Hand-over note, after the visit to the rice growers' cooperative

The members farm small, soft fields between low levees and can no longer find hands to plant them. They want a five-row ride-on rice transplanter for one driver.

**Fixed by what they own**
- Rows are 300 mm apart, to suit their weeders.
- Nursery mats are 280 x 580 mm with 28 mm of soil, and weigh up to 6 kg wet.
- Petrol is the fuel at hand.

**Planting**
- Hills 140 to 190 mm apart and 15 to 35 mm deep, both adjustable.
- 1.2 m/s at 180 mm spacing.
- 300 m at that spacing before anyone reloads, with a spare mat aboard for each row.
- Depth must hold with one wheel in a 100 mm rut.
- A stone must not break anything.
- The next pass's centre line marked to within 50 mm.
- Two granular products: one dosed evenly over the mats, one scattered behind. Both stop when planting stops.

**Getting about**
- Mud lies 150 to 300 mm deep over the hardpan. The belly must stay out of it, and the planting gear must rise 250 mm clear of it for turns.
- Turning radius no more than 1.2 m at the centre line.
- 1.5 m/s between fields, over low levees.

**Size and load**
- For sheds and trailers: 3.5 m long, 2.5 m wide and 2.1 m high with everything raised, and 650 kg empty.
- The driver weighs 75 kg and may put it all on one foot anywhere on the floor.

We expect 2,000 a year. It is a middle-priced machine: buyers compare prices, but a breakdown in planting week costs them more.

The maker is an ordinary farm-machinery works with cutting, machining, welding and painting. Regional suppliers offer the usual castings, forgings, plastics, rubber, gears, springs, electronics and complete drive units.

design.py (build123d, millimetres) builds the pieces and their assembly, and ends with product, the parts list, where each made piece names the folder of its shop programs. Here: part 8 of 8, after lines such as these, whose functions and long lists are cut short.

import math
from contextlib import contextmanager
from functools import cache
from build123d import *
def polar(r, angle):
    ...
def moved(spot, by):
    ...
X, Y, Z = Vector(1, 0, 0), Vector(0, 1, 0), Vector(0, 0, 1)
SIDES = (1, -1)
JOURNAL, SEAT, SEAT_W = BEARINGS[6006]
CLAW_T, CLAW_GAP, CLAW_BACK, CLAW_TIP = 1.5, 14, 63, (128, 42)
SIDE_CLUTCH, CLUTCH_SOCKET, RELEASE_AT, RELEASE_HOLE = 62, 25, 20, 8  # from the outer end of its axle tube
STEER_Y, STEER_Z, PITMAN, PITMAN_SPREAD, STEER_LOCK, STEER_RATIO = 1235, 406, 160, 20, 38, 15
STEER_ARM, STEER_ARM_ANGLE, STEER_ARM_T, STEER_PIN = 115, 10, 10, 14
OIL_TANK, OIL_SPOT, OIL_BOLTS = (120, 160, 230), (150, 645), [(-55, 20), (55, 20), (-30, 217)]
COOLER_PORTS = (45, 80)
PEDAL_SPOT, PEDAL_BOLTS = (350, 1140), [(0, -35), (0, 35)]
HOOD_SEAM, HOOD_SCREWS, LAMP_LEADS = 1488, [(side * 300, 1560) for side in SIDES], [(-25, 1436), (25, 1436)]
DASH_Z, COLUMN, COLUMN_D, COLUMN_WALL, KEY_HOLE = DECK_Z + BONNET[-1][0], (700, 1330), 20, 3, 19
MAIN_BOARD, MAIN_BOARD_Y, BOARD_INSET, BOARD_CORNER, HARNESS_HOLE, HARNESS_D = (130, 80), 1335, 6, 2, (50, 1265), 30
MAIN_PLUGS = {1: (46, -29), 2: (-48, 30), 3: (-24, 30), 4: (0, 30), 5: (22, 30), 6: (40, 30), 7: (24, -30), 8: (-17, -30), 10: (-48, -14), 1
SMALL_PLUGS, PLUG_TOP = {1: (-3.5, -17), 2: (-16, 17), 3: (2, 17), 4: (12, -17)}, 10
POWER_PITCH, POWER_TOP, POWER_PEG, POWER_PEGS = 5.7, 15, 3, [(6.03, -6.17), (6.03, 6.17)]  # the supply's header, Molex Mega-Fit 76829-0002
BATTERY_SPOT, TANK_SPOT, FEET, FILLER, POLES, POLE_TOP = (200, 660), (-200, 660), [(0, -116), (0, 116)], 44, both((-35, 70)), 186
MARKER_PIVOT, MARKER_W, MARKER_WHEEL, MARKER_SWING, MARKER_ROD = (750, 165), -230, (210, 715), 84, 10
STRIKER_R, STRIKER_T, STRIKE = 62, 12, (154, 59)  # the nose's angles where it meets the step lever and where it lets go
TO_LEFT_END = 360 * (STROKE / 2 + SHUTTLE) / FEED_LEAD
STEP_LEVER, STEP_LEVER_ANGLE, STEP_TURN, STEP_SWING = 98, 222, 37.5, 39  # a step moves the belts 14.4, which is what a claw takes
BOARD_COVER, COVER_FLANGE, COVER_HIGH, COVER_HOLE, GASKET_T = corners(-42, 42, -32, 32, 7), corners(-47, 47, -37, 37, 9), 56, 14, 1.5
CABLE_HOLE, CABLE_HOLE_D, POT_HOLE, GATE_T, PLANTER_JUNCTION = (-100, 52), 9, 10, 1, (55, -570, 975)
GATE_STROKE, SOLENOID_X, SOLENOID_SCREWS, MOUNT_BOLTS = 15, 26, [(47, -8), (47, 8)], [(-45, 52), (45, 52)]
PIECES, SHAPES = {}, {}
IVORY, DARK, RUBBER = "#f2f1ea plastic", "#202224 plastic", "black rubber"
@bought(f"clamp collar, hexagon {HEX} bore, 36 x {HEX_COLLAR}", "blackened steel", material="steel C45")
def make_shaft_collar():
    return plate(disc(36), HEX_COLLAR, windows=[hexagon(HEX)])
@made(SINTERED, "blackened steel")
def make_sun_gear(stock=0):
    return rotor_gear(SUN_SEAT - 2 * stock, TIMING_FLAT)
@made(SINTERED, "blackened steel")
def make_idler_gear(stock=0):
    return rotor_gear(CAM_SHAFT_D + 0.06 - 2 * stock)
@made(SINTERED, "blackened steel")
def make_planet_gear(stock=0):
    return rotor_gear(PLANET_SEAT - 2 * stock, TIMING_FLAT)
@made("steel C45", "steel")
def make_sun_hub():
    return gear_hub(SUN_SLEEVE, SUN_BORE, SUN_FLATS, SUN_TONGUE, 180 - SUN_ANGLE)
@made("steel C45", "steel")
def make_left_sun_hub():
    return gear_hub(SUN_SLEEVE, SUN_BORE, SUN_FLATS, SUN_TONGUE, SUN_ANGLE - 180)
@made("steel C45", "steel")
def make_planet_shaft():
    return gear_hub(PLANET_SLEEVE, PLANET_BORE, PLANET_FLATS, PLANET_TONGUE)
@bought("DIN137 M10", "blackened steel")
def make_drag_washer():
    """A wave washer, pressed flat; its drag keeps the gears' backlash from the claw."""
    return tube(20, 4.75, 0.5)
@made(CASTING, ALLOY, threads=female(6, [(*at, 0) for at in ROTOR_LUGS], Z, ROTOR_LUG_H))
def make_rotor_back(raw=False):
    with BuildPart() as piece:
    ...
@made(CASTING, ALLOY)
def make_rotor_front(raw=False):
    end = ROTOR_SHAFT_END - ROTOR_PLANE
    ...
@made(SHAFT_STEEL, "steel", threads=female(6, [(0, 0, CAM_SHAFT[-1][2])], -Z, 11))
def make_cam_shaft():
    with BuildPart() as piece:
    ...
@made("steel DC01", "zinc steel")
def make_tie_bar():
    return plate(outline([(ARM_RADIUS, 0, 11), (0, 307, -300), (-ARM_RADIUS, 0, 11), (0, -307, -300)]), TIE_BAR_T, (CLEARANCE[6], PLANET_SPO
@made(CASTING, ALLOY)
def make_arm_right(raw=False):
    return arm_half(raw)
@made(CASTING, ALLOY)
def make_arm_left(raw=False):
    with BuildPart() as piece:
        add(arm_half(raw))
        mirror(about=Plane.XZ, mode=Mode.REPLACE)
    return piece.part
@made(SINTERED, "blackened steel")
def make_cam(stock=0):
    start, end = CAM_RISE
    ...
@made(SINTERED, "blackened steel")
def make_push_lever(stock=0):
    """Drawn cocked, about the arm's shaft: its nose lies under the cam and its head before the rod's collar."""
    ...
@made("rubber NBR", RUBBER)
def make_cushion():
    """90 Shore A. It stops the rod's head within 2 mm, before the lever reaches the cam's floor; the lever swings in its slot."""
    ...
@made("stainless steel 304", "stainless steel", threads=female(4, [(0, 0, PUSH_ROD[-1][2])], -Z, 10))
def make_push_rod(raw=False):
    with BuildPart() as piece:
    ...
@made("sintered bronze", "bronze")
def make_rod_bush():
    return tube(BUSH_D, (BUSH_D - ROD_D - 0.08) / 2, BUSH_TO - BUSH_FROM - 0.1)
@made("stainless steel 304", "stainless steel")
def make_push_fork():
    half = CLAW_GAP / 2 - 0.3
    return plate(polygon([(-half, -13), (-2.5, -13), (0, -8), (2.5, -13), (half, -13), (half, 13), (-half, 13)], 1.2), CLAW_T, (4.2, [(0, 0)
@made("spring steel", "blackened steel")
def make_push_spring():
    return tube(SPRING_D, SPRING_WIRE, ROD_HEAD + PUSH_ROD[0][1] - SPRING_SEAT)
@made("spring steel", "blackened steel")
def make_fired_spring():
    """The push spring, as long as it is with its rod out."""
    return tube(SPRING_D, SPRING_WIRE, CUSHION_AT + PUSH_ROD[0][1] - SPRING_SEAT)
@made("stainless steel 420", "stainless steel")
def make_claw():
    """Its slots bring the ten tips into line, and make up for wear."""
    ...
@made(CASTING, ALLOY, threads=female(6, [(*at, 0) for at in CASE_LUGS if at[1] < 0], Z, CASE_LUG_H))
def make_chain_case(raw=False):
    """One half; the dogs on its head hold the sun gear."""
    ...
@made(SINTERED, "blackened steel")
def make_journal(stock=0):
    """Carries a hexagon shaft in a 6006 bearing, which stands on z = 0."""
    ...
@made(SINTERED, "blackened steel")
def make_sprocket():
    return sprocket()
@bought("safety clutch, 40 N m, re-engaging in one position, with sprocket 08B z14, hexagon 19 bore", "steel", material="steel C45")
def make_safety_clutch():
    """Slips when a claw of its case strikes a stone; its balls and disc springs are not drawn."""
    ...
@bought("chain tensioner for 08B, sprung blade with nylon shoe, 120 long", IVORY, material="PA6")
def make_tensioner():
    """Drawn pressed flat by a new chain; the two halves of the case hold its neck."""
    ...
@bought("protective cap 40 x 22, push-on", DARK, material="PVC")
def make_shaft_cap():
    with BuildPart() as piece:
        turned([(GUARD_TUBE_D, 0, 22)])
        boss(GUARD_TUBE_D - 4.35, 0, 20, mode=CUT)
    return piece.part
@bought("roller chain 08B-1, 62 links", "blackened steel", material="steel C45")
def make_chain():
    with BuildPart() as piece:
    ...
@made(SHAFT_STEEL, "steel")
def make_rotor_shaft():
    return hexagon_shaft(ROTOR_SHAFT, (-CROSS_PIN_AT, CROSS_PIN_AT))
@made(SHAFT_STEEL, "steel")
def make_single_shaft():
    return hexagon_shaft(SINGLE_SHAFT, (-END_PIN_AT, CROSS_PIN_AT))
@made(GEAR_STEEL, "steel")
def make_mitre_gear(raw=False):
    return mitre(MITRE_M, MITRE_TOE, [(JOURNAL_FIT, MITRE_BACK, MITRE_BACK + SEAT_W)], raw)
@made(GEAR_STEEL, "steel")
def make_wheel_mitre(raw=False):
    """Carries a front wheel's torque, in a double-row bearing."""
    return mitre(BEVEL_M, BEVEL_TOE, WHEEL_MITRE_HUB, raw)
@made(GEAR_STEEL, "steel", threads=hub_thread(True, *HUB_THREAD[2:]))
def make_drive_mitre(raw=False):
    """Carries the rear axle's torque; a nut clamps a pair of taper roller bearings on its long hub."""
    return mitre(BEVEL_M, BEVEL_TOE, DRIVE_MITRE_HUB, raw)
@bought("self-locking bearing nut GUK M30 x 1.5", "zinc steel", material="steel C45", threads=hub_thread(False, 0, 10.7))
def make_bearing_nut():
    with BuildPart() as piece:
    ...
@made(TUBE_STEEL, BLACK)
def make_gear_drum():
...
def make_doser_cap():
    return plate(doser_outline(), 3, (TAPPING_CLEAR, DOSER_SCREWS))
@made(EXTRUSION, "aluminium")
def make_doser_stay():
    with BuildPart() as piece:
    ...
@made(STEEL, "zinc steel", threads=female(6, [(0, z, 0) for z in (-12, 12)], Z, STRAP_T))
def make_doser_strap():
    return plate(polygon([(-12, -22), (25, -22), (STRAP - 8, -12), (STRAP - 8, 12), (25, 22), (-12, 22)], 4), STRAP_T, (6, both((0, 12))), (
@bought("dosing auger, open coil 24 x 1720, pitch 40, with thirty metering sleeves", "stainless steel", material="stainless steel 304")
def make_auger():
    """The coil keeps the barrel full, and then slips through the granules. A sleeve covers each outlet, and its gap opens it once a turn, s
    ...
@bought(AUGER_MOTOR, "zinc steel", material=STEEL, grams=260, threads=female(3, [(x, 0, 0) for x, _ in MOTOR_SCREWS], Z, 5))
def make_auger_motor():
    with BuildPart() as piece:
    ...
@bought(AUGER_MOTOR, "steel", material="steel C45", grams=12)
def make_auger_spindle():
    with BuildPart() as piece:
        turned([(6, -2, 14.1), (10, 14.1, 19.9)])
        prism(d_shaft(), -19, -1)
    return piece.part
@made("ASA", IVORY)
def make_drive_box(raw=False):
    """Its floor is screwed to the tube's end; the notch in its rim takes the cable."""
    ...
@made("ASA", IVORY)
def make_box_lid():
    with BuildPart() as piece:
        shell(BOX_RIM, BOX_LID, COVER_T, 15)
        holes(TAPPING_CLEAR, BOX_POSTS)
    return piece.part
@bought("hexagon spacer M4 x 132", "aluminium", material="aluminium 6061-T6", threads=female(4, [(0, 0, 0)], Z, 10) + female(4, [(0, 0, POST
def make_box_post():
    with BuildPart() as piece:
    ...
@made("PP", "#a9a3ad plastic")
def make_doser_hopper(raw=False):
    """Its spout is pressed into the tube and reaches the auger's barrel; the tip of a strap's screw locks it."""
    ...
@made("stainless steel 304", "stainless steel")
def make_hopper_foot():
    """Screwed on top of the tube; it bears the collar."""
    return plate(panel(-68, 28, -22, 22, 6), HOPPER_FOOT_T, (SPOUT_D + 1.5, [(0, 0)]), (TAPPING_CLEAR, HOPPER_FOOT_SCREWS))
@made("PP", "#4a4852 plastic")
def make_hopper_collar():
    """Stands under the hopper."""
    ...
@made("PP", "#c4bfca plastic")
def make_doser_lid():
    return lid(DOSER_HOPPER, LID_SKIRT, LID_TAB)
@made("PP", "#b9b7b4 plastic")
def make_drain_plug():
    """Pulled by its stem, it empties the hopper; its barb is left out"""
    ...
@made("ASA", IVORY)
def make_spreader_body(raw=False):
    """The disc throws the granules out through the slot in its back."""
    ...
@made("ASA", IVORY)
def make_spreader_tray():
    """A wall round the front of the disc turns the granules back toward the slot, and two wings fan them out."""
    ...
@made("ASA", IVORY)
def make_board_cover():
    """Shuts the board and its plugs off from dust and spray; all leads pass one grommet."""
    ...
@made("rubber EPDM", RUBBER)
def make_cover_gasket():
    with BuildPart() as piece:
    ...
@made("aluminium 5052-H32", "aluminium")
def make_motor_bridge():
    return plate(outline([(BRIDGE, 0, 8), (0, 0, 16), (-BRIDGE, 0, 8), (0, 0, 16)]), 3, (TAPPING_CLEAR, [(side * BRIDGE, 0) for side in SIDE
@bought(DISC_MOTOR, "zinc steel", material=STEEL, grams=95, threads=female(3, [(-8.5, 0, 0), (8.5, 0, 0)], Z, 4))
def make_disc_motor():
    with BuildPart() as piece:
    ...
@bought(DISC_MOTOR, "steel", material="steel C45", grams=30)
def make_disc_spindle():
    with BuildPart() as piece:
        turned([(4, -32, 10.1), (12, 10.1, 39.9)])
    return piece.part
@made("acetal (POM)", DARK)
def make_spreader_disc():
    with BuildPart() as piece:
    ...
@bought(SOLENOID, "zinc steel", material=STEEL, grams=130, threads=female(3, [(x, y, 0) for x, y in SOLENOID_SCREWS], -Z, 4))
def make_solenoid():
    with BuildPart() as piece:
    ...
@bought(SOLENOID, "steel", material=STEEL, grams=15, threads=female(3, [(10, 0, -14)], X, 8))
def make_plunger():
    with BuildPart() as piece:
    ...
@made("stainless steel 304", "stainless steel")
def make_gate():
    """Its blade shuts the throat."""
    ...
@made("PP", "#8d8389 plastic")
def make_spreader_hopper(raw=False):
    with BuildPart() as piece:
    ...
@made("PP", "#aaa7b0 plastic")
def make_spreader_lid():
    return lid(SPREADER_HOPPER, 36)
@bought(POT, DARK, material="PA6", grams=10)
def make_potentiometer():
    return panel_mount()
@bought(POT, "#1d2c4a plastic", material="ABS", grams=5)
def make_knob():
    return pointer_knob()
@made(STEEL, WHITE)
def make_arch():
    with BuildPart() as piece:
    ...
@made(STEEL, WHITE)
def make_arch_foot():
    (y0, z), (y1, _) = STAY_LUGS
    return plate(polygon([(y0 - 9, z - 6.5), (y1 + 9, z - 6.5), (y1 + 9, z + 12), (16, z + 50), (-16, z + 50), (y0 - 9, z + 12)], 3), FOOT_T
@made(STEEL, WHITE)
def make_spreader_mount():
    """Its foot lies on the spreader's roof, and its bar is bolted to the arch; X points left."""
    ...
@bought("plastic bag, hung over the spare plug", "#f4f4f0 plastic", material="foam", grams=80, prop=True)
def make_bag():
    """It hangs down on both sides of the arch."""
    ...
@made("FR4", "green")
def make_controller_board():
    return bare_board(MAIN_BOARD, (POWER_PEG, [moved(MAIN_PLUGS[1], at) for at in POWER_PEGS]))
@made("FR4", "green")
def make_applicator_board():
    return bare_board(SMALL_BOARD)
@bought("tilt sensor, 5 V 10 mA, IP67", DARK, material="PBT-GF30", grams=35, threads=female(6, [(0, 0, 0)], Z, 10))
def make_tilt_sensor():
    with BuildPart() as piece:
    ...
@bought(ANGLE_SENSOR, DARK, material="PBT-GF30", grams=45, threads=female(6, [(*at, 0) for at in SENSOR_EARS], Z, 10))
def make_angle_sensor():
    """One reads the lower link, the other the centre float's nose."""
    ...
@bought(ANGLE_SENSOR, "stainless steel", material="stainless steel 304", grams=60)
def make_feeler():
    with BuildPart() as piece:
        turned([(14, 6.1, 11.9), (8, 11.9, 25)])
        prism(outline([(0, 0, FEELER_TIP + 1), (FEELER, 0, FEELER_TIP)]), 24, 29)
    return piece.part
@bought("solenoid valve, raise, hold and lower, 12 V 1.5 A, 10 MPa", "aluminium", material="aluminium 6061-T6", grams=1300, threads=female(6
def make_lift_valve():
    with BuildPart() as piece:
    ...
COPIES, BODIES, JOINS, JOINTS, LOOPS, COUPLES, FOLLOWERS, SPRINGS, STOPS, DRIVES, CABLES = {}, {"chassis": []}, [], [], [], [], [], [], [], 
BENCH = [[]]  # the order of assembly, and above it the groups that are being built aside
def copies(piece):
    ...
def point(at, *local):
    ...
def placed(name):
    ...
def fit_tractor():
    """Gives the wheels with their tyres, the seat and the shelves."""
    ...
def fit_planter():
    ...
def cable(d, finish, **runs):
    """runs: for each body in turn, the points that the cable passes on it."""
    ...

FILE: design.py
def wire_tractor():
    """Leads, hoses and control cables run under the deck and between the mast plates."""
    on = lambda name, *local: point(placed(name), *local)
    under_deck = lambda x, z: [(x, 660, z + 140), (x, 760, z + 30), (x, 850, z), (x, 1150, z)]
    bonnet_hole = lambda dx, dy: [(HARNESS_HOLE[0] + dx, HARNESS_HOLE[1] + dy, DASH_Z + z) for z in (-40, -8, 12)]
    junction = (60, 520, 890)
    plus, minus = (on("Battery-1", *at, POLE_TOP) for at in POLES)
    plug = lambda n, dx=0, top=PLUG_TOP: [on("Controller board-1", *moved(MAIN_PLUGS[n], (dx, 0)), top + z) for z in (0, 16)]
    loom = (30, 1290, 1135)
    cable(8, "red rubber", chassis=[plus, (145, 715, 970), (128, 690, 945), (122, 650, 895), *under_deck(90, 718), on("Engine-1", 90, -170, 70)])
    cable(8, RUBBER, chassis=[minus, (145, 585, 970), (127, 580, 935), (120, 600, 880), *under_deck(40, 712), on("Engine-1", 40, -115, 0)])
    cable(4, "red rubber", chassis=[plus, (145, 725, 970), (128, 705, 945), (115, 665, 895), *under_deck(78, 718)[1:], (74, 1197, 760), (74, 1220, 900), *bonnet_hole(5, 4), on("Key switch-1", 0, 0, -38)])
    cable(4, "red rubber", chassis=[on("Key switch-1", 0, 5, -38), (68, 1300, 1128), *plug(1, 0, POWER_TOP)[::-1]])
    cable(4, RUBBER, chassis=[*plug(1, POWER_PITCH, POWER_TOP), *bonnet_hole(-8, 5)[::-1], (50, 1215, 900), (50, 1195, 760), *under_deck(50, 715)[:0:-1], (112, 612, 885), (127, 594, 935), (145, 594, 970), minus])
    to_pedal = lambda dy: [(120, 1200 + dy, 800), (200, 1192 + dy, 745), (300, 1165 + dy, 722), (PEDAL_SPOT[0] - 5, PEDAL_SPOT[1] + dy, 740), on("Pedal base-1", 0, dy, 0)]
    cable(4, RUBBER, chassis=[on("Key switch-1", 5, 0, -38), *bonnet_hole(9, 0)[::-1], (70, 1285, 900), on("Engine-1", 70, -135, 105)])
    cable(4, RUBBER, chassis=[on("Key switch-1", 0, -5, -38), *bonnet_hole(8, -5)[::-1], (85, 1225, 900), *to_pedal(6)])
    cable(4, RUBBER, chassis=[*to_pedal(2)[::-1], (135, 1270, 810), on("Engine-1", 110, -135, 105)])
    for n in (2, 3, 4, 5, 6, 7, 8, 10):
        under_switches = [on("Controller board-1", MAIN_PLUGS[n][0], 0, PLUG_TOP + 10)] * (MAIN_PLUGS[n][1] > 0)
        cable(4, RUBBER, chassis=[*plug(n), *under_switches, loom])
    for name, depth in (("Planting switch-1", 0), ("Rotary switch-1", -16), ("Rotary switch-2", -16)):
        cable(3, RUBBER, chassis=[*plug(12), on(name, 0, 0, depth - 22), on(name, 0, 0, depth)])
    cable(5, RUBBER, chassis=[junction, (20, 500, 905), (-75, 440, 900), (-85, 330, 885), (-88, 262, 850), on("Spacing gearbox-1", 88, 21, -85)])
    cable(10, RUBBER, chassis=[loom, (40, 1272, 1125), *bonnet_hole(-4, -3)[::-1], (60, 1215, 900), (60, 1195, 760), *under_deck(62, 715)[::-1], junction])
    for k, (x, y) in enumerate(LAMP_LEADS):
        cable(3, RUBBER, chassis=[*plug(11), *bonnet_hole(-2 + 4 * k, 7)[::-1], (x, 1380, 1050), *((x, y, DASH_Z + z) for z in (-22, -8, 6)), on(f"Headlamp-{k + 1}", math.copysign(17, -x), 0, 14)])
    for y in (-18, 16):
        cable(4, RUBBER, chassis=[junction, (125, 490, 900 + y / 2), on("Lift valve-1", 125, y, 25), on("Lift valve-1", 85, y, 25)])
    cable(4, RUBBER, chassis=[junction, (125, 475, 918), (145, 400, 968), (145, 240, 972), (128, 70, 905), (126, 60, 730), on("Angle sensor-1", 28, 0, 9)])
    # Tied along the top link, it passes under the front pivot and over the rear one, so that it slackens at both as the planter sinks.
    cable(10, RUBBER, chassis=[junction, (60, 440, 962), (60, 250, 962), (60, 110, 935), (60, 0, 905)], lift=[(30, -100, 1005), (22, -170, 1051), (22, -340, 1153), (30, -425, 1225)],
          hitch=[(50, -490, 1292), (62, -545, 1290), (70, -572, 1230)], planter=[(100, -578, 1130), (104, -578, 1040), PLANTER_JUNCTION])
    for k in (-1, 1):
        cable(12, RUBBER, chassis=[on("Hydrostatic unit-1", 20 * k, 88, -100), (-150, 850 + 15 * k, 735), (-62 + 8 * k, 785, 735), (-45 + 8 * k, 700, 820), (20, 540 + 10 * k, 850), (125, 490 + 10 * k, 848), (150, 400, 850 + 8 * k), on("Lift valve-1", 14, -36, 25 + 12 * k)])
        cable(12, RUBBER, chassis=[on("Hydrostatic unit-1", 45, 70, -85 + 12 * k), (-160 + 12 * k, 1050, 700), (-125 + 12 * k, 1170 - 8 * k, 660), on("Steering unit-1", -85, -12 * k, 62), on("Steering unit-1", -47, -12 * k, 62)])
    cable(12, RUBBER, chassis=[on("Lift valve-1", -14, -36, 25), (146, 270, 835), (113, 252, 795), (85, 205, 790), (60, 120, 740), (40, 0, 590)], cylinder=[on("Lift lock-1", 65, -25, 150), on("Lift lock-1", 3, 0, 128), on("Lift lock-1", 0, 0, 62)])
    cable(7, RUBBER, chassis=[on("Fuel tank-1", 72, 20, 22), (-121, 655, 815), (-118, 625, 842), (-90, 640, 845), (-90, 750, 760), (-78, 815, 732), (-55, 900, 735), (-50, 1160, 732), (-75, 1270, 760), on("Fuel pump-1", 10, 60, 16), on("Fuel pump-1", 10, 36, 16)])
    cable(7, RUBBER, chassis=[on("Fuel pump-1", -10, 36, 16), on("Fuel pump-1", -10, 110, 16), (-40, 1335, 870), on("Engine-1", 20, -100, 190)])
    tank_port = lambda z: on("Oil tank-1", -OIL_TANK[0] / 2, OIL_TANK[1] / 2 + 16, z)
    cooler_in, cooler_out = (on("Oil cooler-1", 24, OIL_TANK[1] / 2 + 16, z) for z in COOLER_PORTS)
    cable(18, RUBBER, chassis=[tank_port(22), (-185, 340, 672), (-190, 600, 670), (-175, 770, 645), on("Hydrostatic unit-1", -56, 0, -95)])
    cable(12, RUBBER, chassis=[on("Hydrostatic unit-1", -45, 60, -70), (-140, 770, 690), (-60, 600, 670), (150, 520, 680), (180, 400, 690), (145, 300, 690), cooler_in])
    cable(12, RUBBER, chassis=[cooler_out, (145, 300, 725), (150, 390, 715), (90, 435, 715), (-110, 435, 715), (-195, 395, 730), (-190, 320, 800), tank_port(OIL_TANK[2] - 45)])
    cable(5, RUBBER, chassis=[junction, (125, 480, 880), (185, 400, 830), (190, 270, 770), on("Oil cooler-1", 70, 75, OIL_TANK[2] / 2)])
    cable(5, RUBBER, chassis=[on("Pedal base-1", 0, -6, 0), (340, 1128, 735), (210, 1090, 720), (150, 960, 712), on("Brake-1", *polar(62, 122), 45)])
    cable(5, RUBBER, chassis=[*to_pedal(-2)[::-1], (80, 1215, 900), *bonnet_hole(0, -9), (-20, 1280, 1130), on("Lever base-1", 0, 3, -25), on("Lever base-1", 0, 3, 0)])
    for k, side in enumerate(SIDES):
        release = lambda out: on(f"Side clutch-{k + 1}", SEAT / 2 + out, 0, -RELEASE_AT)
        cable(5, RUBBER, chassis=[release(0), release(40), (side * 240, 250, 555), (side * 235, 700, 555), (side * 255, 930, 470), (side * 240, 1130, 420), (side * 170, 1165, 405)],
              steering=[(side * 28, STEER_Y - 70, STEER_Z + STEER_ARM_T / 2)])
    cable(5, RUBBER, chassis=[on("Lever base-1", 0, -3, 0), on("Lever base-1", 0, -3, -25), (-20, 1272, 1135), *bonnet_hole(6, -5)[::-1], (40, 1200, 900), (-30, 1195, 800), (-70, 1160, 738), on("Hydrostatic unit-1", 0, 98, -70)])


def wire_planter():
    """The harness comes over the hitch plate, and branches behind it."""
    on = lambda name, *local: point(placed(name), *local)
    plug = lambda board, n: [on(f"Applicator board-{board}", *SMALL_PLUGS[n], PLUG_TOP + z) for z in (0, 12)]
    low = lambda side: [PLANTER_JUNCTION, (side * 60, -550, 880), (side * 150, -525, 850)]
    covered = lambda n: [*plug(2, n), *(on("Board cover-1", *polar(1.8, 90 * n), COVER_HIGH + z) for z in (-10, 8))]
    cable(4, RUBBER, planter=[PLANTER_JUNCTION, (100, -585, 925), on("Tilt sensor-1", 0, 28, 9)])
    cable(4, RUBBER, planter=[PLANTER_JUNCTION, (90, -550, 890), on("Angle sensor-2", 50, 0, 12), on("Angle sensor-2", 28, 0, 9)])
    cable(5, RUBBER, planter=[*low(-1), (-250, -560, 880)], roll_actuator=[on("Roll actuator-1", 0, 45, 50)])
    for k, side in enumerate(SIDES):
        cable(5, RUBBER, planter=[*low(side), (side * 560, -555, 890), (side * 660, -565, 960), on(f"Marker motor-{k + 1}", 0, 175, 28), on(f"Marker motor-{k + 1}", 0, 135, 28)])
    cable(6, RUBBER, planter=[*low(1), (400, -640, 880), (615, -710, 915), (675, -716, 905), (760, -725, 870)], shuttle=[(872, -700, 905), (880, -690, 985), (897, -690, 1075), (940, -770, 1150), *(on("Drive box-1", -12, y, 113) for y in (-175, -140, -118)), *plug(1, 1)[::-1]])
    cable(4, RUBBER, shuttle=[*plug(1, 2), on("Auger motor-1", -15, -35, 60), on("Auger motor-1", 0, -10, 72)])
    cable(5, RUBBER, planter=[*low(1), (400, -640, 880), (470, -720, 872), (486, -790, 862), (486, -1010, 865), (476, -1085, 915), (469, -1105, 965), (468, -1160, 1130), (484, -1135, 1215), (470, -1110, 1290),
                              (400, -1045, 1320), (260, -1045, 1325), (100, -1110, 1325), (-50, -1130, 1325), (-80, -1160, 1325), *(on("Spreader body-1", *CABLE_HOLE, z) for z in (185, 165, 150, 120)), *covered(1)[::-1]])
    cable(3, RUBBER, planter=[*covered(2), on("Disc motor-1", -50, 20, 50), on("Disc motor-1", -8, 0, 46)])
    cable(3, RUBBER, planter=[*covered(3), on("Spreader body-1", -30, 25, 130), on("Spreader body-1", 45, 22, 180), on("Solenoid-1", 50, 0, -26)])
    cable(3, RUBBER, shuttle=[*plug(1, 4), on("Drive box-1", -35, -30, 95), on("Potentiometer-1", 0, 0, -30), on("Potentiometer-1", 0, 0, -16)])
    for k in (2, 3):
        cable(3, RUBBER, planter=[*covered(4), on(f"Potentiometer-{k}", 0, 0, -45), on(f"Potentiometer-{k}", 0, 0, -16)])


def in_turn(couples):
    """Each couple after the one that moves its drive."""
    ready = [c for c in couples if c["drive"] not in {other["follows"] for other in couples}]
    return ready + in_turn([c for c in couples if c not in ready]) if couples else []


def as_tree(joints, reached=("chassis",)):
    ready = [j for j in joints if j["on"] in reached]
    return ready + as_tree([j for j in joints if j not in ready], [j["moves"] for j in ready]) if ready else []


def listing(value):
    if isinstance(value, dict):
        return {key: listing(item) for key, item in value.items()}
    return [listing(item) for item in value] if isinstance(value, (list, tuple, Vector)) else value


if __name__ == "__main__":
    tyres, drivers_seat, shelves = fit_tractor()
    fit_planter()
    wire_tractor()
    wire_planter()
    assembly = Compound(children=[
        *copies("Rail"),  # Rail
        *copies("Rail strut"),  # Rail strut
        *copies("Riser"),  # Riser
        *copies("Long outrigger"),  # Long outrigger
        *copies("Outrigger"),  # Outrigger
        *copies("Step bearer"),  # Step bearer
        *copies("Side bearer"),  # Side bearer
        *copies("Cross tube"),  # Cross tube
        *copies("Engine bearer"),  # Engine bearer
        *copies("Steering plate"),  # Steering plate
        *copies("Bearer"),  # Bearer
        *copies("Floor bearer"),  # Floor bearer
        *copies("Front bearer"),  # Front bearer
        *copies("Nose bearer"),  # Nose bearer
        *copies("Toe bearer"),  # Toe bearer
        *copies("Edge bearer"),  # Edge bearer
        *copies("Mast plate"),  # Mast plate
        *copies("Pedal plate"),  # Pedal plate
        *copies("Spacing plate"),  # Spacing plate
        *copies("Ear plate"),  # Ear plate
        *copies("Seat plate"),  # Seat plate
        *copies("Long eye"),  # Long eye
        *copies("Link eye"),  # Link eye
        *copies("Spacing gearbox"),  # Spacing gearbox
        *copies("Spacing input"),  # Spacing input
        *copies("Spacing output"),  # Spacing output
        *copies("Spacing selector"),  # Spacing selector
        *copies("Bolt M8x20"),  # Bolt M8x20
        *copies("Chain case"),  # Chain case
        *copies("Dowel 6x12"),  # Dowel 6x12
        *copies("Journal"),  # Journal
        *copies("Bearing 6006 inner"),  # Bearing 6006 inner
        *copies("Bearing 6006 outer"),  # Bearing 6006 outer
        *copies("Sprocket"),  # Sprocket
        *copies("Chain"),  # Chain
        *copies("Tensioner"),  # Tensioner
        *copies("Bolt M6x20"),  # Bolt M6x20
        *copies("Bolt M8x30"),  # Bolt M8x30
        *copies("Nut M8"),  # Nut M8
        *copies("Gearbox left"),  # Gearbox left
        *copies("Dowel 8x16"),  # Dowel 8x16
        *copies("Pinion"),  # Pinion
        *copies("Counter gear"),  # Counter gear
        *copies("Gear spacer"),  # Gear spacer
        *copies("Differential"),  # Differential
        *copies("Final gear"),  # Final gear
        *copies("Second pinion"),  # Second pinion
        *copies("Gearbox right"),  # Gearbox right
        *copies("Gearbox flange"),  # Gearbox flange
        *copies("Drum stub"),  # Drum stub
        *copies("Drum flange"),  # Drum flange
        *copies("Gear drum"),  # Gear drum
        *copies("Drive sleeve"),  # Drive sleeve
        *copies("Cup plug"),  # Cup plug
        *copies("Front axle tube"),  # Front axle tube
        *copies("Front hanger"),  # Front hanger
        *copies("Kingpin"),  # Kingpin
        *copies("Steering stop"),  # Steering stop
        *copies("Bolt M8x170"),  # Bolt M8x170
        *copies("Bearing 32006 inner"),  # Bearing 32006 inner
        *copies("Bearing 32006 outer"),  # Bearing 32006 outer
        *copies("Drive mitre"),  # Drive mitre
        *copies("Bearing nut"),  # Bearing nut
        *copies("Shaft seal 28x50"),  # Shaft seal 28x50
        *copies("Bolt M8x130"),  # Bolt M8x130
        *copies("Countershaft"),  # Countershaft
        *copies("Circlip 19"),  # Circlip 19
        *copies("End cap 40"),  # End cap 40
        *copies("Hydrostatic unit"),  # Hydrostatic unit
        *copies("Hydrostatic input"),  # Hydrostatic input
        *copies("Hydrostatic output"),  # Hydrostatic output
        *copies("Brake"),  # Brake
        *copies("Brake hub"),  # Brake hub
        *copies("Bolt M8x180"),  # Bolt M8x180
        *copies("Pulley"),  # Pulley
        *copies("Set screw M8x20"),  # Set screw M8x20
        *copies("Half shaft"),  # Half shaft
        *copies("Shaft collar"),  # Shaft collar
        *copies("Bearing 3006 inner"),  # Bearing 3006 inner
        *copies("Bearing 3006 outer"),  # Bearing 3006 outer
        *copies("Wheel mitre"),  # Wheel mitre
        *copies("Knuckle"),  # Knuckle
        *copies("Steering arm"),  # Steering arm
        *copies("Bush 45x50"),  # Bush 45x50
        *copies("Dust seal"),  # Dust seal
        *copies("Bush 35x39"),  # Bush 35x39
        *copies("Thrust washer"),  # Thrust washer
        *copies("Circlip 35"),  # Circlip 35
        *copies("Drum cover"),  # Drum cover
        *copies("Kingpin shaft"),  # Kingpin shaft
        *copies("End cap 50"),  # End cap 50
        *copies("Bolt M8x8"),  # Bolt M8x8
        *copies("Stub axle"),  # Stub axle
        *copies("Shaft seal 30x50"),  # Shaft seal 30x50
        *copies("Step plate"),  # Step plate
        *copies("Step"),  # Step
        *copies("Bolt M10x55"),  # Bolt M10x55
        *copies("Nut M10"),  # Nut M10
        *copies("Rack plate"),  # Rack plate
        *copies("Rack post"),  # Rack post
        *copies("Rack hoop"),  # Rack hoop
        *copies("Rack tie"),  # Rack tie
        *copies("Post tie"),  # Post tie
        *copies("Pointer"),  # Pointer
        *copies("Shelf arm"),  # Shelf arm
        *copies("Shelf"),  # Shelf
        *copies("Tapping screw 4.2x13"),  # Tapping screw 4.2x13
        *copies("Post cap"),  # Post cap
        *copies("Screw M4x16"),  # Screw M4x16
        *copies("Tube plug 24"),  # Tube plug 24
        *copies("Bolt M10x60"),  # Bolt M10x60
        *copies("Propeller shaft"),  # Propeller shaft
        *copies("Rear hanger"),  # Rear hanger
        *copies("Right axle tube"),  # Right axle tube
        *copies("Left axle tube"),  # Left axle tube
        *copies("Axle tie"),  # Axle tie
        *copies("Bolt M12x30"),  # Bolt M12x30
        *copies("Rear cross shaft"),  # Rear cross shaft
        *copies("Side clutch"),  # Side clutch
        *copies("Side clutch rotor"),  # Side clutch rotor
        *copies("Drop case"),  # Drop case
        *copies("Wheel shaft"),  # Wheel shaft
        *copies("Bearing 6206 inner"),  # Bearing 6206 inner
        *copies("Bearing 6206 outer"),  # Bearing 6206 outer
        *copies("Drop pinion"),  # Drop pinion
        *copies("Drop cover"),  # Drop cover
        *copies("Shaft seal 30x42"),  # Shaft seal 30x42
        *copies("Bolt M8x100"),  # Bolt M8x100
        *copies("Steering unit"),  # Steering unit
        *copies("Steering output"),  # Steering output
        *copies("Steering input"),  # Steering input
        *copies("Pitman arm"),  # Pitman arm
        *copies("Tie rod"),  # Tie rod
        *copies("Ball socket"),  # Ball socket
        *copies("Ball stud"),  # Ball stud
        *copies("Nut M12"),  # Nut M12
        *copies("Wide washer"),  # Wide washer
        *copies("Bolt M10x25"),  # Bolt M10x25
        *copies("Steering column"),  # Steering column
        *copies("Spring pin 6x40"),  # Spring pin 6x40
        *copies("Post foot"),  # Post foot
        *copies("Steering post"),  # Steering post
        *copies("Column bush"),  # Column bush
        *copies("Engine"),  # Engine
        *copies("Crankshaft"),  # Crankshaft
        *copies("Fuel pump"),  # Fuel pump
        *copies("Bolt M6x16"),  # Bolt M6x16
        *copies("Bolt M10x50"),  # Bolt M10x50
        *copies("V belt"),  # V belt
        *copies("Heat shield"),  # Heat shield
        *copies("Bolt M6x40"),  # Bolt M6x40
        *copies("Nut M6"),  # Nut M6
        *copies("Yoke"),  # Yoke
        *copies("Cross"),  # Cross
        *copies("Cardan tube"),  # Cardan tube
        *copies("Cardan bar"),  # Cardan bar
        *copies("Spring pin 6x32"),  # Spring pin 6x32
        *copies("Oil tank"),  # Oil tank
        *copies("Oil cooler"),  # Oil cooler
        *copies("Cylinder barrel"),  # Cylinder barrel
        *copies("Cylinder rod"),  # Cylinder rod
        *copies("Lift lock"),  # Lift lock
        *copies("Lock lever"),  # Lock lever
        *copies("Link"),  # Link
        *copies("Link brace"),  # Link brace
        *copies("Clevis pin 20x361"),  # Clevis pin 20x361
        *copies("Circlip 20"),  # Circlip 20
        *copies("Clevis pin 20x232"),  # Clevis pin 20x232
        *copies("Angle sensor"),  # Angle sensor
        *copies("Feeler"),  # Feeler
        *copies("Bolt M6x12"),  # Bolt M6x12
        *copies("Rear hub"),  # Rear hub
        *copies("Rear rim"),  # Rear rim
        *copies("Spoke"),  # Spoke
        *copies("Rear tyre"),  # Rear tyre
        *copies("Front hub"),  # Front hub
        *copies("Wheel disc"),  # Wheel disc
        *copies("Front rim"),  # Front rim
        *copies("Wheel rib"),  # Wheel rib
        *copies("Front tyre"),  # Front tyre
        *copies("Lift valve"),  # Lift valve
        *copies("Deck"),  # Deck
        *copies("Rivet nut"),  # Rivet nut
        *copies("Battery"),  # Battery
        *copies("Fuel tank"),  # Fuel tank
        *copies("Tapping screw 4.2x16"),  # Tapping screw 4.2x16
        *copies("Pedal base"),  # Pedal base
        *copies("Brake pedal"),  # Brake pedal
        *copies("Seat base"),  # Seat base
        *copies("Fender"),  # Fender
        *copies("Seat"),  # Seat
        *copies("Bonnet"),  # Bonnet
        *copies("Grommet 30"),  # Grommet 30
        *copies("Grommet 9"),  # Grommet 9
        *copies("Headlamp"),  # Headlamp
        *copies("Controller board"),  # Controller board
        *copies("Tapping screw 4.2x9.5"),  # Tapping screw 4.2x9.5
        *copies("Dash"),  # Dash
        *copies("Key switch"),  # Key switch
        *copies("Key"),  # Key
        *copies("Lever base"),  # Lever base
        *copies("Speed lever"),  # Speed lever
        *copies("Planting switch"),  # Planting switch
        *copies("Planting lever"),  # Planting lever
        *copies("Rotary switch"),  # Rotary switch
        *copies("Switch knob"),  # Switch knob
        *copies("Hood"),  # Hood
        *copies("Wing screw"),  # Wing screw
        *copies("Long wing screw"),  # Long wing screw
        *copies("Steering wheel"),  # Steering wheel
        *copies("Beam"),  # Beam
        *copies("Beam strut"),  # Beam strut
        *copies("Tower plate"),  # Tower plate
        *copies("Pivot plate"),  # Pivot plate
        *copies("Roll pivot"),  # Roll pivot
        *copies("Roll ear"),  # Roll ear
        *copies("Lug plate"),  # Lug plate
        *copies("Cheek plate"),  # Cheek plate
        *copies("Platform post"),  # Platform post
        *copies("Post strut"),  # Post strut
        *copies("Short sleeve"),  # Short sleeve
        *copies("Marker bracket"),  # Marker bracket
        *copies("Float hanger"),  # Float hanger
        *copies("Depth arm"),  # Depth arm
        *copies("Depth lever"),  # Depth lever
        *copies("Depth shaft"),  # Depth shaft
        *copies("Tube plug 25"),  # Tube plug 25
        *copies("Bolt M10x35"),  # Bolt M10x35
        *copies("Mitre gear"),  # Mitre gear
        *copies("Input shaft"),  # Input shaft
        *copies("Mitre case"),  # Mitre case
        *copies("Bolt M8x25"),  # Bolt M8x25
        *copies("Safety clutch"),  # Safety clutch
        *copies("Shaft seal 17x23"),  # Shaft seal 17x23
        *copies("Rotor shaft"),  # Rotor shaft
        *copies("Rotor back"),  # Rotor back
        *copies("Bearing 6805 inner"),  # Bearing 6805 inner
        *copies("Bearing 6805 outer"),  # Bearing 6805 outer
        *copies("Shaft seal 25x32"),  # Shaft seal 25x32
        *copies("Left sun hub"),  # Left sun hub
        *copies("Sun gear"),  # Sun gear
        *copies("Dowel 10x45"),  # Dowel 10x45
        *copies("Cam shaft"),  # Cam shaft
        *copies("Spring pin 3x8"),  # Spring pin 3x8
        *copies("Drag washer"),  # Drag washer
        *copies("Idler gear"),  # Idler gear
        *copies("Rotor front"),  # Rotor front
        *copies("Bearing 6804 inner"),  # Bearing 6804 inner
        *copies("Bearing 6804 outer"),  # Bearing 6804 outer
        *copies("Shaft seal 20x26"),  # Shaft seal 20x26
        *copies("Planet shaft"),  # Planet shaft
        *copies("Planet gear"),  # Planet gear
        *copies("Arm right"),  # Arm right
        *copies("Bush 10x12"),  # Bush 10x12
        *copies("Shaft seal 10x14"),  # Shaft seal 10x14
        *copies("Grease plug"),  # Grease plug
        *copies("Cam"),  # Cam
        *copies("Dowel 6x32"),  # Dowel 6x32
        *copies("Push rod"),  # Push rod
        *copies("Cushion"),  # Cushion
        *copies("Rod bush"),  # Rod bush
        *copies("Shaft seal 8x14"),  # Shaft seal 8x14
        *copies("Push fork"),  # Push fork
        *copies("Screw M4x10"),  # Screw M4x10
        *copies("Push lever"),  # Push lever
        *copies("Push spring"),  # Push spring
        *copies("Arm left"),  # Arm left
        *copies("Claw"),  # Claw
        *copies("Bolt M5x25"),  # Bolt M5x25
        *copies("Nut M5"),  # Nut M5
        *copies("Fired spring"),  # Fired spring
        *copies("Tie bar"),  # Tie bar
        *copies("Sun hub"),  # Sun hub
        *copies("Shaft guard"),  # Shaft guard
        *copies("Single shaft"),  # Single shaft
        *copies("Cross shaft"),  # Cross shaft
        *copies("Shaft cap"),  # Shaft cap
        *copies("Take eccentric"),  # Take eccentric
        *copies("Take shaft"),  # Take shaft
        *copies("Take lever"),  # Take lever
        *copies("Spring pin 4x24"),  # Spring pin 4x24
        *copies("Striker"),  # Striker
        *copies("Upper shaft"),  # Upper shaft
        *copies("Set screw M6x10"),  # Set screw M6x10
        *copies("Feed screw"),  # Feed screw
        *copies("Follower nut"),  # Follower nut
        *copies("Bearing cap"),  # Bearing cap
        *copies("Bolt M6x65"),  # Bolt M6x65
        *copies("Tilt sensor"),  # Tilt sensor
        *copies("Hitch plate"),  # Hitch plate
        *copies("Roll barrel"),  # Roll barrel
        *copies("Hitch side"),  # Hitch side
        *copies("Roll lug"),  # Roll lug
        *copies("Roll slider"),  # Roll slider
        *copies("Bush 20x23"),  # Bush 20x23
        *copies("Roll spring"),  # Roll spring
        *copies("Clevis pin 20x176"),  # Clevis pin 20x176
        *copies("Roll actuator"),  # Roll actuator
        *copies("Roll rod"),  # Roll rod
        *copies("Clevis pin 12x33"),  # Clevis pin 12x33
        *copies("Circlip 12"),  # Circlip 12
        *copies("Clevis pin 12x70"),  # Clevis pin 12x70
        *copies("Marker motor"),  # Marker motor
        *copies("Marker spindle"),  # Marker spindle
        *copies("Marker crank"),  # Marker crank
        *copies("Marker ear"),  # Marker ear
        *copies("Marker leaf"),  # Marker leaf
        *copies("Marker arm"),  # Marker arm
        *copies("Collar"),  # Collar
        *copies("Marker wheel"),  # Marker wheel
        *copies("Disc spring"),  # Disc spring
        *copies("Bolt M10x30"),  # Bolt M10x30
        *copies("Right guard"),  # Right guard
        *copies("Bolt M8x90"),  # Bolt M8x90
        *copies("Left guard"),  # Left guard
        *copies("Side float"),  # Side float
        *copies("Float bracket"),  # Float bracket
        *copies("Float guide"),  # Float guide
        *copies("Clevis pin 8x9"),  # Clevis pin 8x9
        *copies("Circlip 8"),  # Circlip 8
        *copies("Guide washer"),  # Guide washer
        *copies("Clevis pin 12x12"),  # Clevis pin 12x12
        *copies("Centre float"),  # Centre float
        *copies("Rail slide"),  # Rail slide
        *copies("Clevis pin 10x43"),  # Clevis pin 10x43
        *copies("Circlip 10"),  # Circlip 10
        *copies("Guide rail"),  # Guide rail
        *copies("Track"),  # Track
        *copies("Slot nut"),  # Slot nut
        *copies("Shoe"),  # Shoe
        *copies("Lane"),  # Lane
        *copies("Extension"),  # Extension
        *copies("Roller shaft"),  # Roller shaft
        *copies("Roller"),  # Roller
        *copies("Mat belt"),  # Mat belt
        *copies("Lane bush"),  # Lane bush
        *copies("Shaft bearer"),  # Shaft bearer
        *copies("Clutch hub"),  # Clutch hub
        *copies("Clutch ring"),  # Clutch ring
        *copies("Step lever"),  # Step lever
        *copies("Spring anchor"),  # Spring anchor
        *copies("Step spring"),  # Step spring
        *copies("Follower bar"),  # Follower bar
        *copies("Follower pin"),  # Follower pin
        *copies("Roller bush"),  # Roller bush
        *copies("Side plate"),  # Side plate
        *copies("Doser stay"),  # Doser stay
        *copies("Bolt M6x30"),  # Bolt M6x30
        *copies("Side cover"),  # Side cover
        *copies("Reflector"),  # Reflector
        *copies("Bolt M6x45"),  # Bolt M6x45
        *copies("Seedling mat"),  # Seedling mat
        *copies("Top rod"),  # Top rod
        *copies("Foot rod"),  # Foot rod
        *copies("Toe rod"),  # Toe rod
        *copies("Retainer wire"),  # Retainer wire
        *copies("Rod clip"),  # Rod clip
        *copies("Rod grip"),  # Rod grip
        *copies("Doser tube"),  # Doser tube
        *copies("Drive box"),  # Drive box
        *copies("Potentiometer"),  # Potentiometer
        *copies("Knob"),  # Knob
        *copies("Auger motor"),  # Auger motor
        *copies("Auger spindle"),  # Auger spindle
        *copies("Screw M3x8"),  # Screw M3x8
        *copies("Applicator board"),  # Applicator board
        *copies("Box post"),  # Box post
        *copies("Auger"),  # Auger
        *copies("Box lid"),  # Box lid
        *copies("Doser cap"),  # Doser cap
        *copies("Drain plug"),  # Drain plug
        *copies("Hopper foot"),  # Hopper foot
        *copies("Hopper collar"),  # Hopper collar
        *copies("Doser hopper"),  # Doser hopper
        *copies("Doser strap"),  # Doser strap
        *copies("Tapping screw 4.2x38"),  # Tapping screw 4.2x38
        *copies("Doser lid"),  # Doser lid
        *copies("Bolt M6x25"),  # Bolt M6x25
        *copies("Spreader body"),  # Spreader body
        *copies("Solenoid"),  # Solenoid
        *copies("Plunger"),  # Plunger
        *copies("Gate"),  # Gate
        *copies("Screw M3x6"),  # Screw M3x6
        *copies("Spreader tray"),  # Spreader tray
        *copies("Cover gasket"),  # Cover gasket
        *copies("Board cover"),  # Board cover
        *copies("Grommet 14"),  # Grommet 14
        *copies("Motor bridge"),  # Motor bridge
        *copies("Disc motor"),  # Disc motor
        *copies("Disc spindle"),  # Disc spindle
        *copies("Spreader disc"),  # Spreader disc
        *copies("Arch"),  # Arch
        *copies("Arch foot"),  # Arch foot
        *copies("Spreader mount"),  # Spreader mount
        *copies("Bolt M6x35"),  # Bolt M6x35
        *copies("Spreader hopper"),  # Spreader hopper
        *copies("Spreader lid"),  # Spreader lid
        *copies("Bag"),  # Bag
    ])
    working = {"lift": -56, "levelling": 0, "roll slider": 0}
    product = listing({
        "name": "Five-row ride-on rice transplanter",
        "yearly": 2000,

        "pieces": {name: PIECES[name] for name in COPIES},
        "bodies": BODIES, "joins": JOINS, "joints": as_tree(JOINTS), "stops": STOPS, "loops": LOOPS, "couples": in_turn(COUPLES),
        "followers": FOLLOWERS, "springs": SPRINGS, "drives": sorted(DRIVES, key=lambda entry: entry["rated"]),
        "rolls": {"along": Y, "wheels": tyres, "driven_by": "right rear wheel"},
        "tools": [{"on": "Claw-1", "at": point(placed("Claw-1"), *CLAW_TIP, 0), "payload_kg": 0.02}],
        "carries": [{"on": [drivers_seat], "newtons": 750}, {"on": ["Deck-1"], "newtons": 750}, {"on": ["Step-1"], "newtons": 1000}, *({"on": [shelf], "newtons": 60} for shelf in shelves)],
        # 12 V: battery and alternator; 8 mm leads to the starter, 100 A; 4 mm leads from the 40 A main fuse to the key switch, and from it to the ignition and, through the switch that the brake pedal closes, to the starter relay.
        # 12 V, 20 A, switched: key switch to the controller and its blade fuse, and back to the battery. Key off cuts this rail and the ignition, which stops every drive.
        #   Roll actuator and both marker motors, 3 A each: a MOSFET bridge each, through the 10 mm harness and a 5 mm branch.
        #   Raise and lower coils of the lift valve, 1.5 A each: a MOSFET each, through the harness and a 4 mm branch. Headlamps, 1.5 A: a MOSFET, 3 mm leads.
        #   Planting clutch in the spacing gearbox, 2 A: a MOSFET, through the harness and a 5 mm branch, which also brings back the pulses of its pickup.
        #   Oil cooler's fan, 4 A: from the fused rail at the applicators' plug, through the harness and a 5 mm branch; its own thermostat switches it.
        #   Applicator boards, 3 A each, through the harness: their MOSFETs switch the auger motor, or the disc motor and the gate's solenoid.
        #   They dose by the pulses that the controller passes on while the claws plant, and not otherwise.
        # 5 V, 0.1 A: each board's regulator, for its processor, the lift, tilt and float sensors (4 mm branches), the planting lever, the marker and lamp switches and the applicators' knobs (3 mm leads).
        # Oil: from the tank's strainer to the hydrostatic unit's pump in an 18 mm hose, and back through the cooler to its filter in hoses of 12 mm.
        #   10 MPa, in 12 mm hoses: the pump to the steering servo and back, to the lift valve and back, and from the valve to the cylinder.
        # Control cables, 5 mm: speed lever to hydrostatic unit; pedal to the speed lever's return cam, which puts the drive in neutral first, and to the brake; pitman arm to each side clutch.
        "cables": CABLES,
        "order": BENCH[0],
        "show": [{"move": {**working, "planting lever": 30, "marker switch": 45, "right marker": MARKER_SWING, "planting": 0, "gate": GATE_STROKE}, "seconds": 1.2},
                 {"move": {**working, "planting": TO_LEFT_END + STRIKE[1] - STRIKE[0], "auger": 1440, "spreader disc": 2160}, "seconds": 4, "steady": True},
                 {"move": {**working, "planting": TO_LEFT_END, "mat feed": STEP_TURN, "gate": 0}, "seconds": 0.2, "steady": True},
                 {"move": {"lift": 0, "levelling": 3, "roll slider": 0, "planting": TO_LEFT_END + 10, "planting lever": -15, "steering": STEER_LOCK,
                           "marker switch": -45, "right marker": 0, "left marker": MARKER_SWING}, "seconds": 1.4}],
        # The mass, without driver and mats, is an estimate.
        "spec": {"grams": 515000, "volts": 12, "watts": 230},
    })
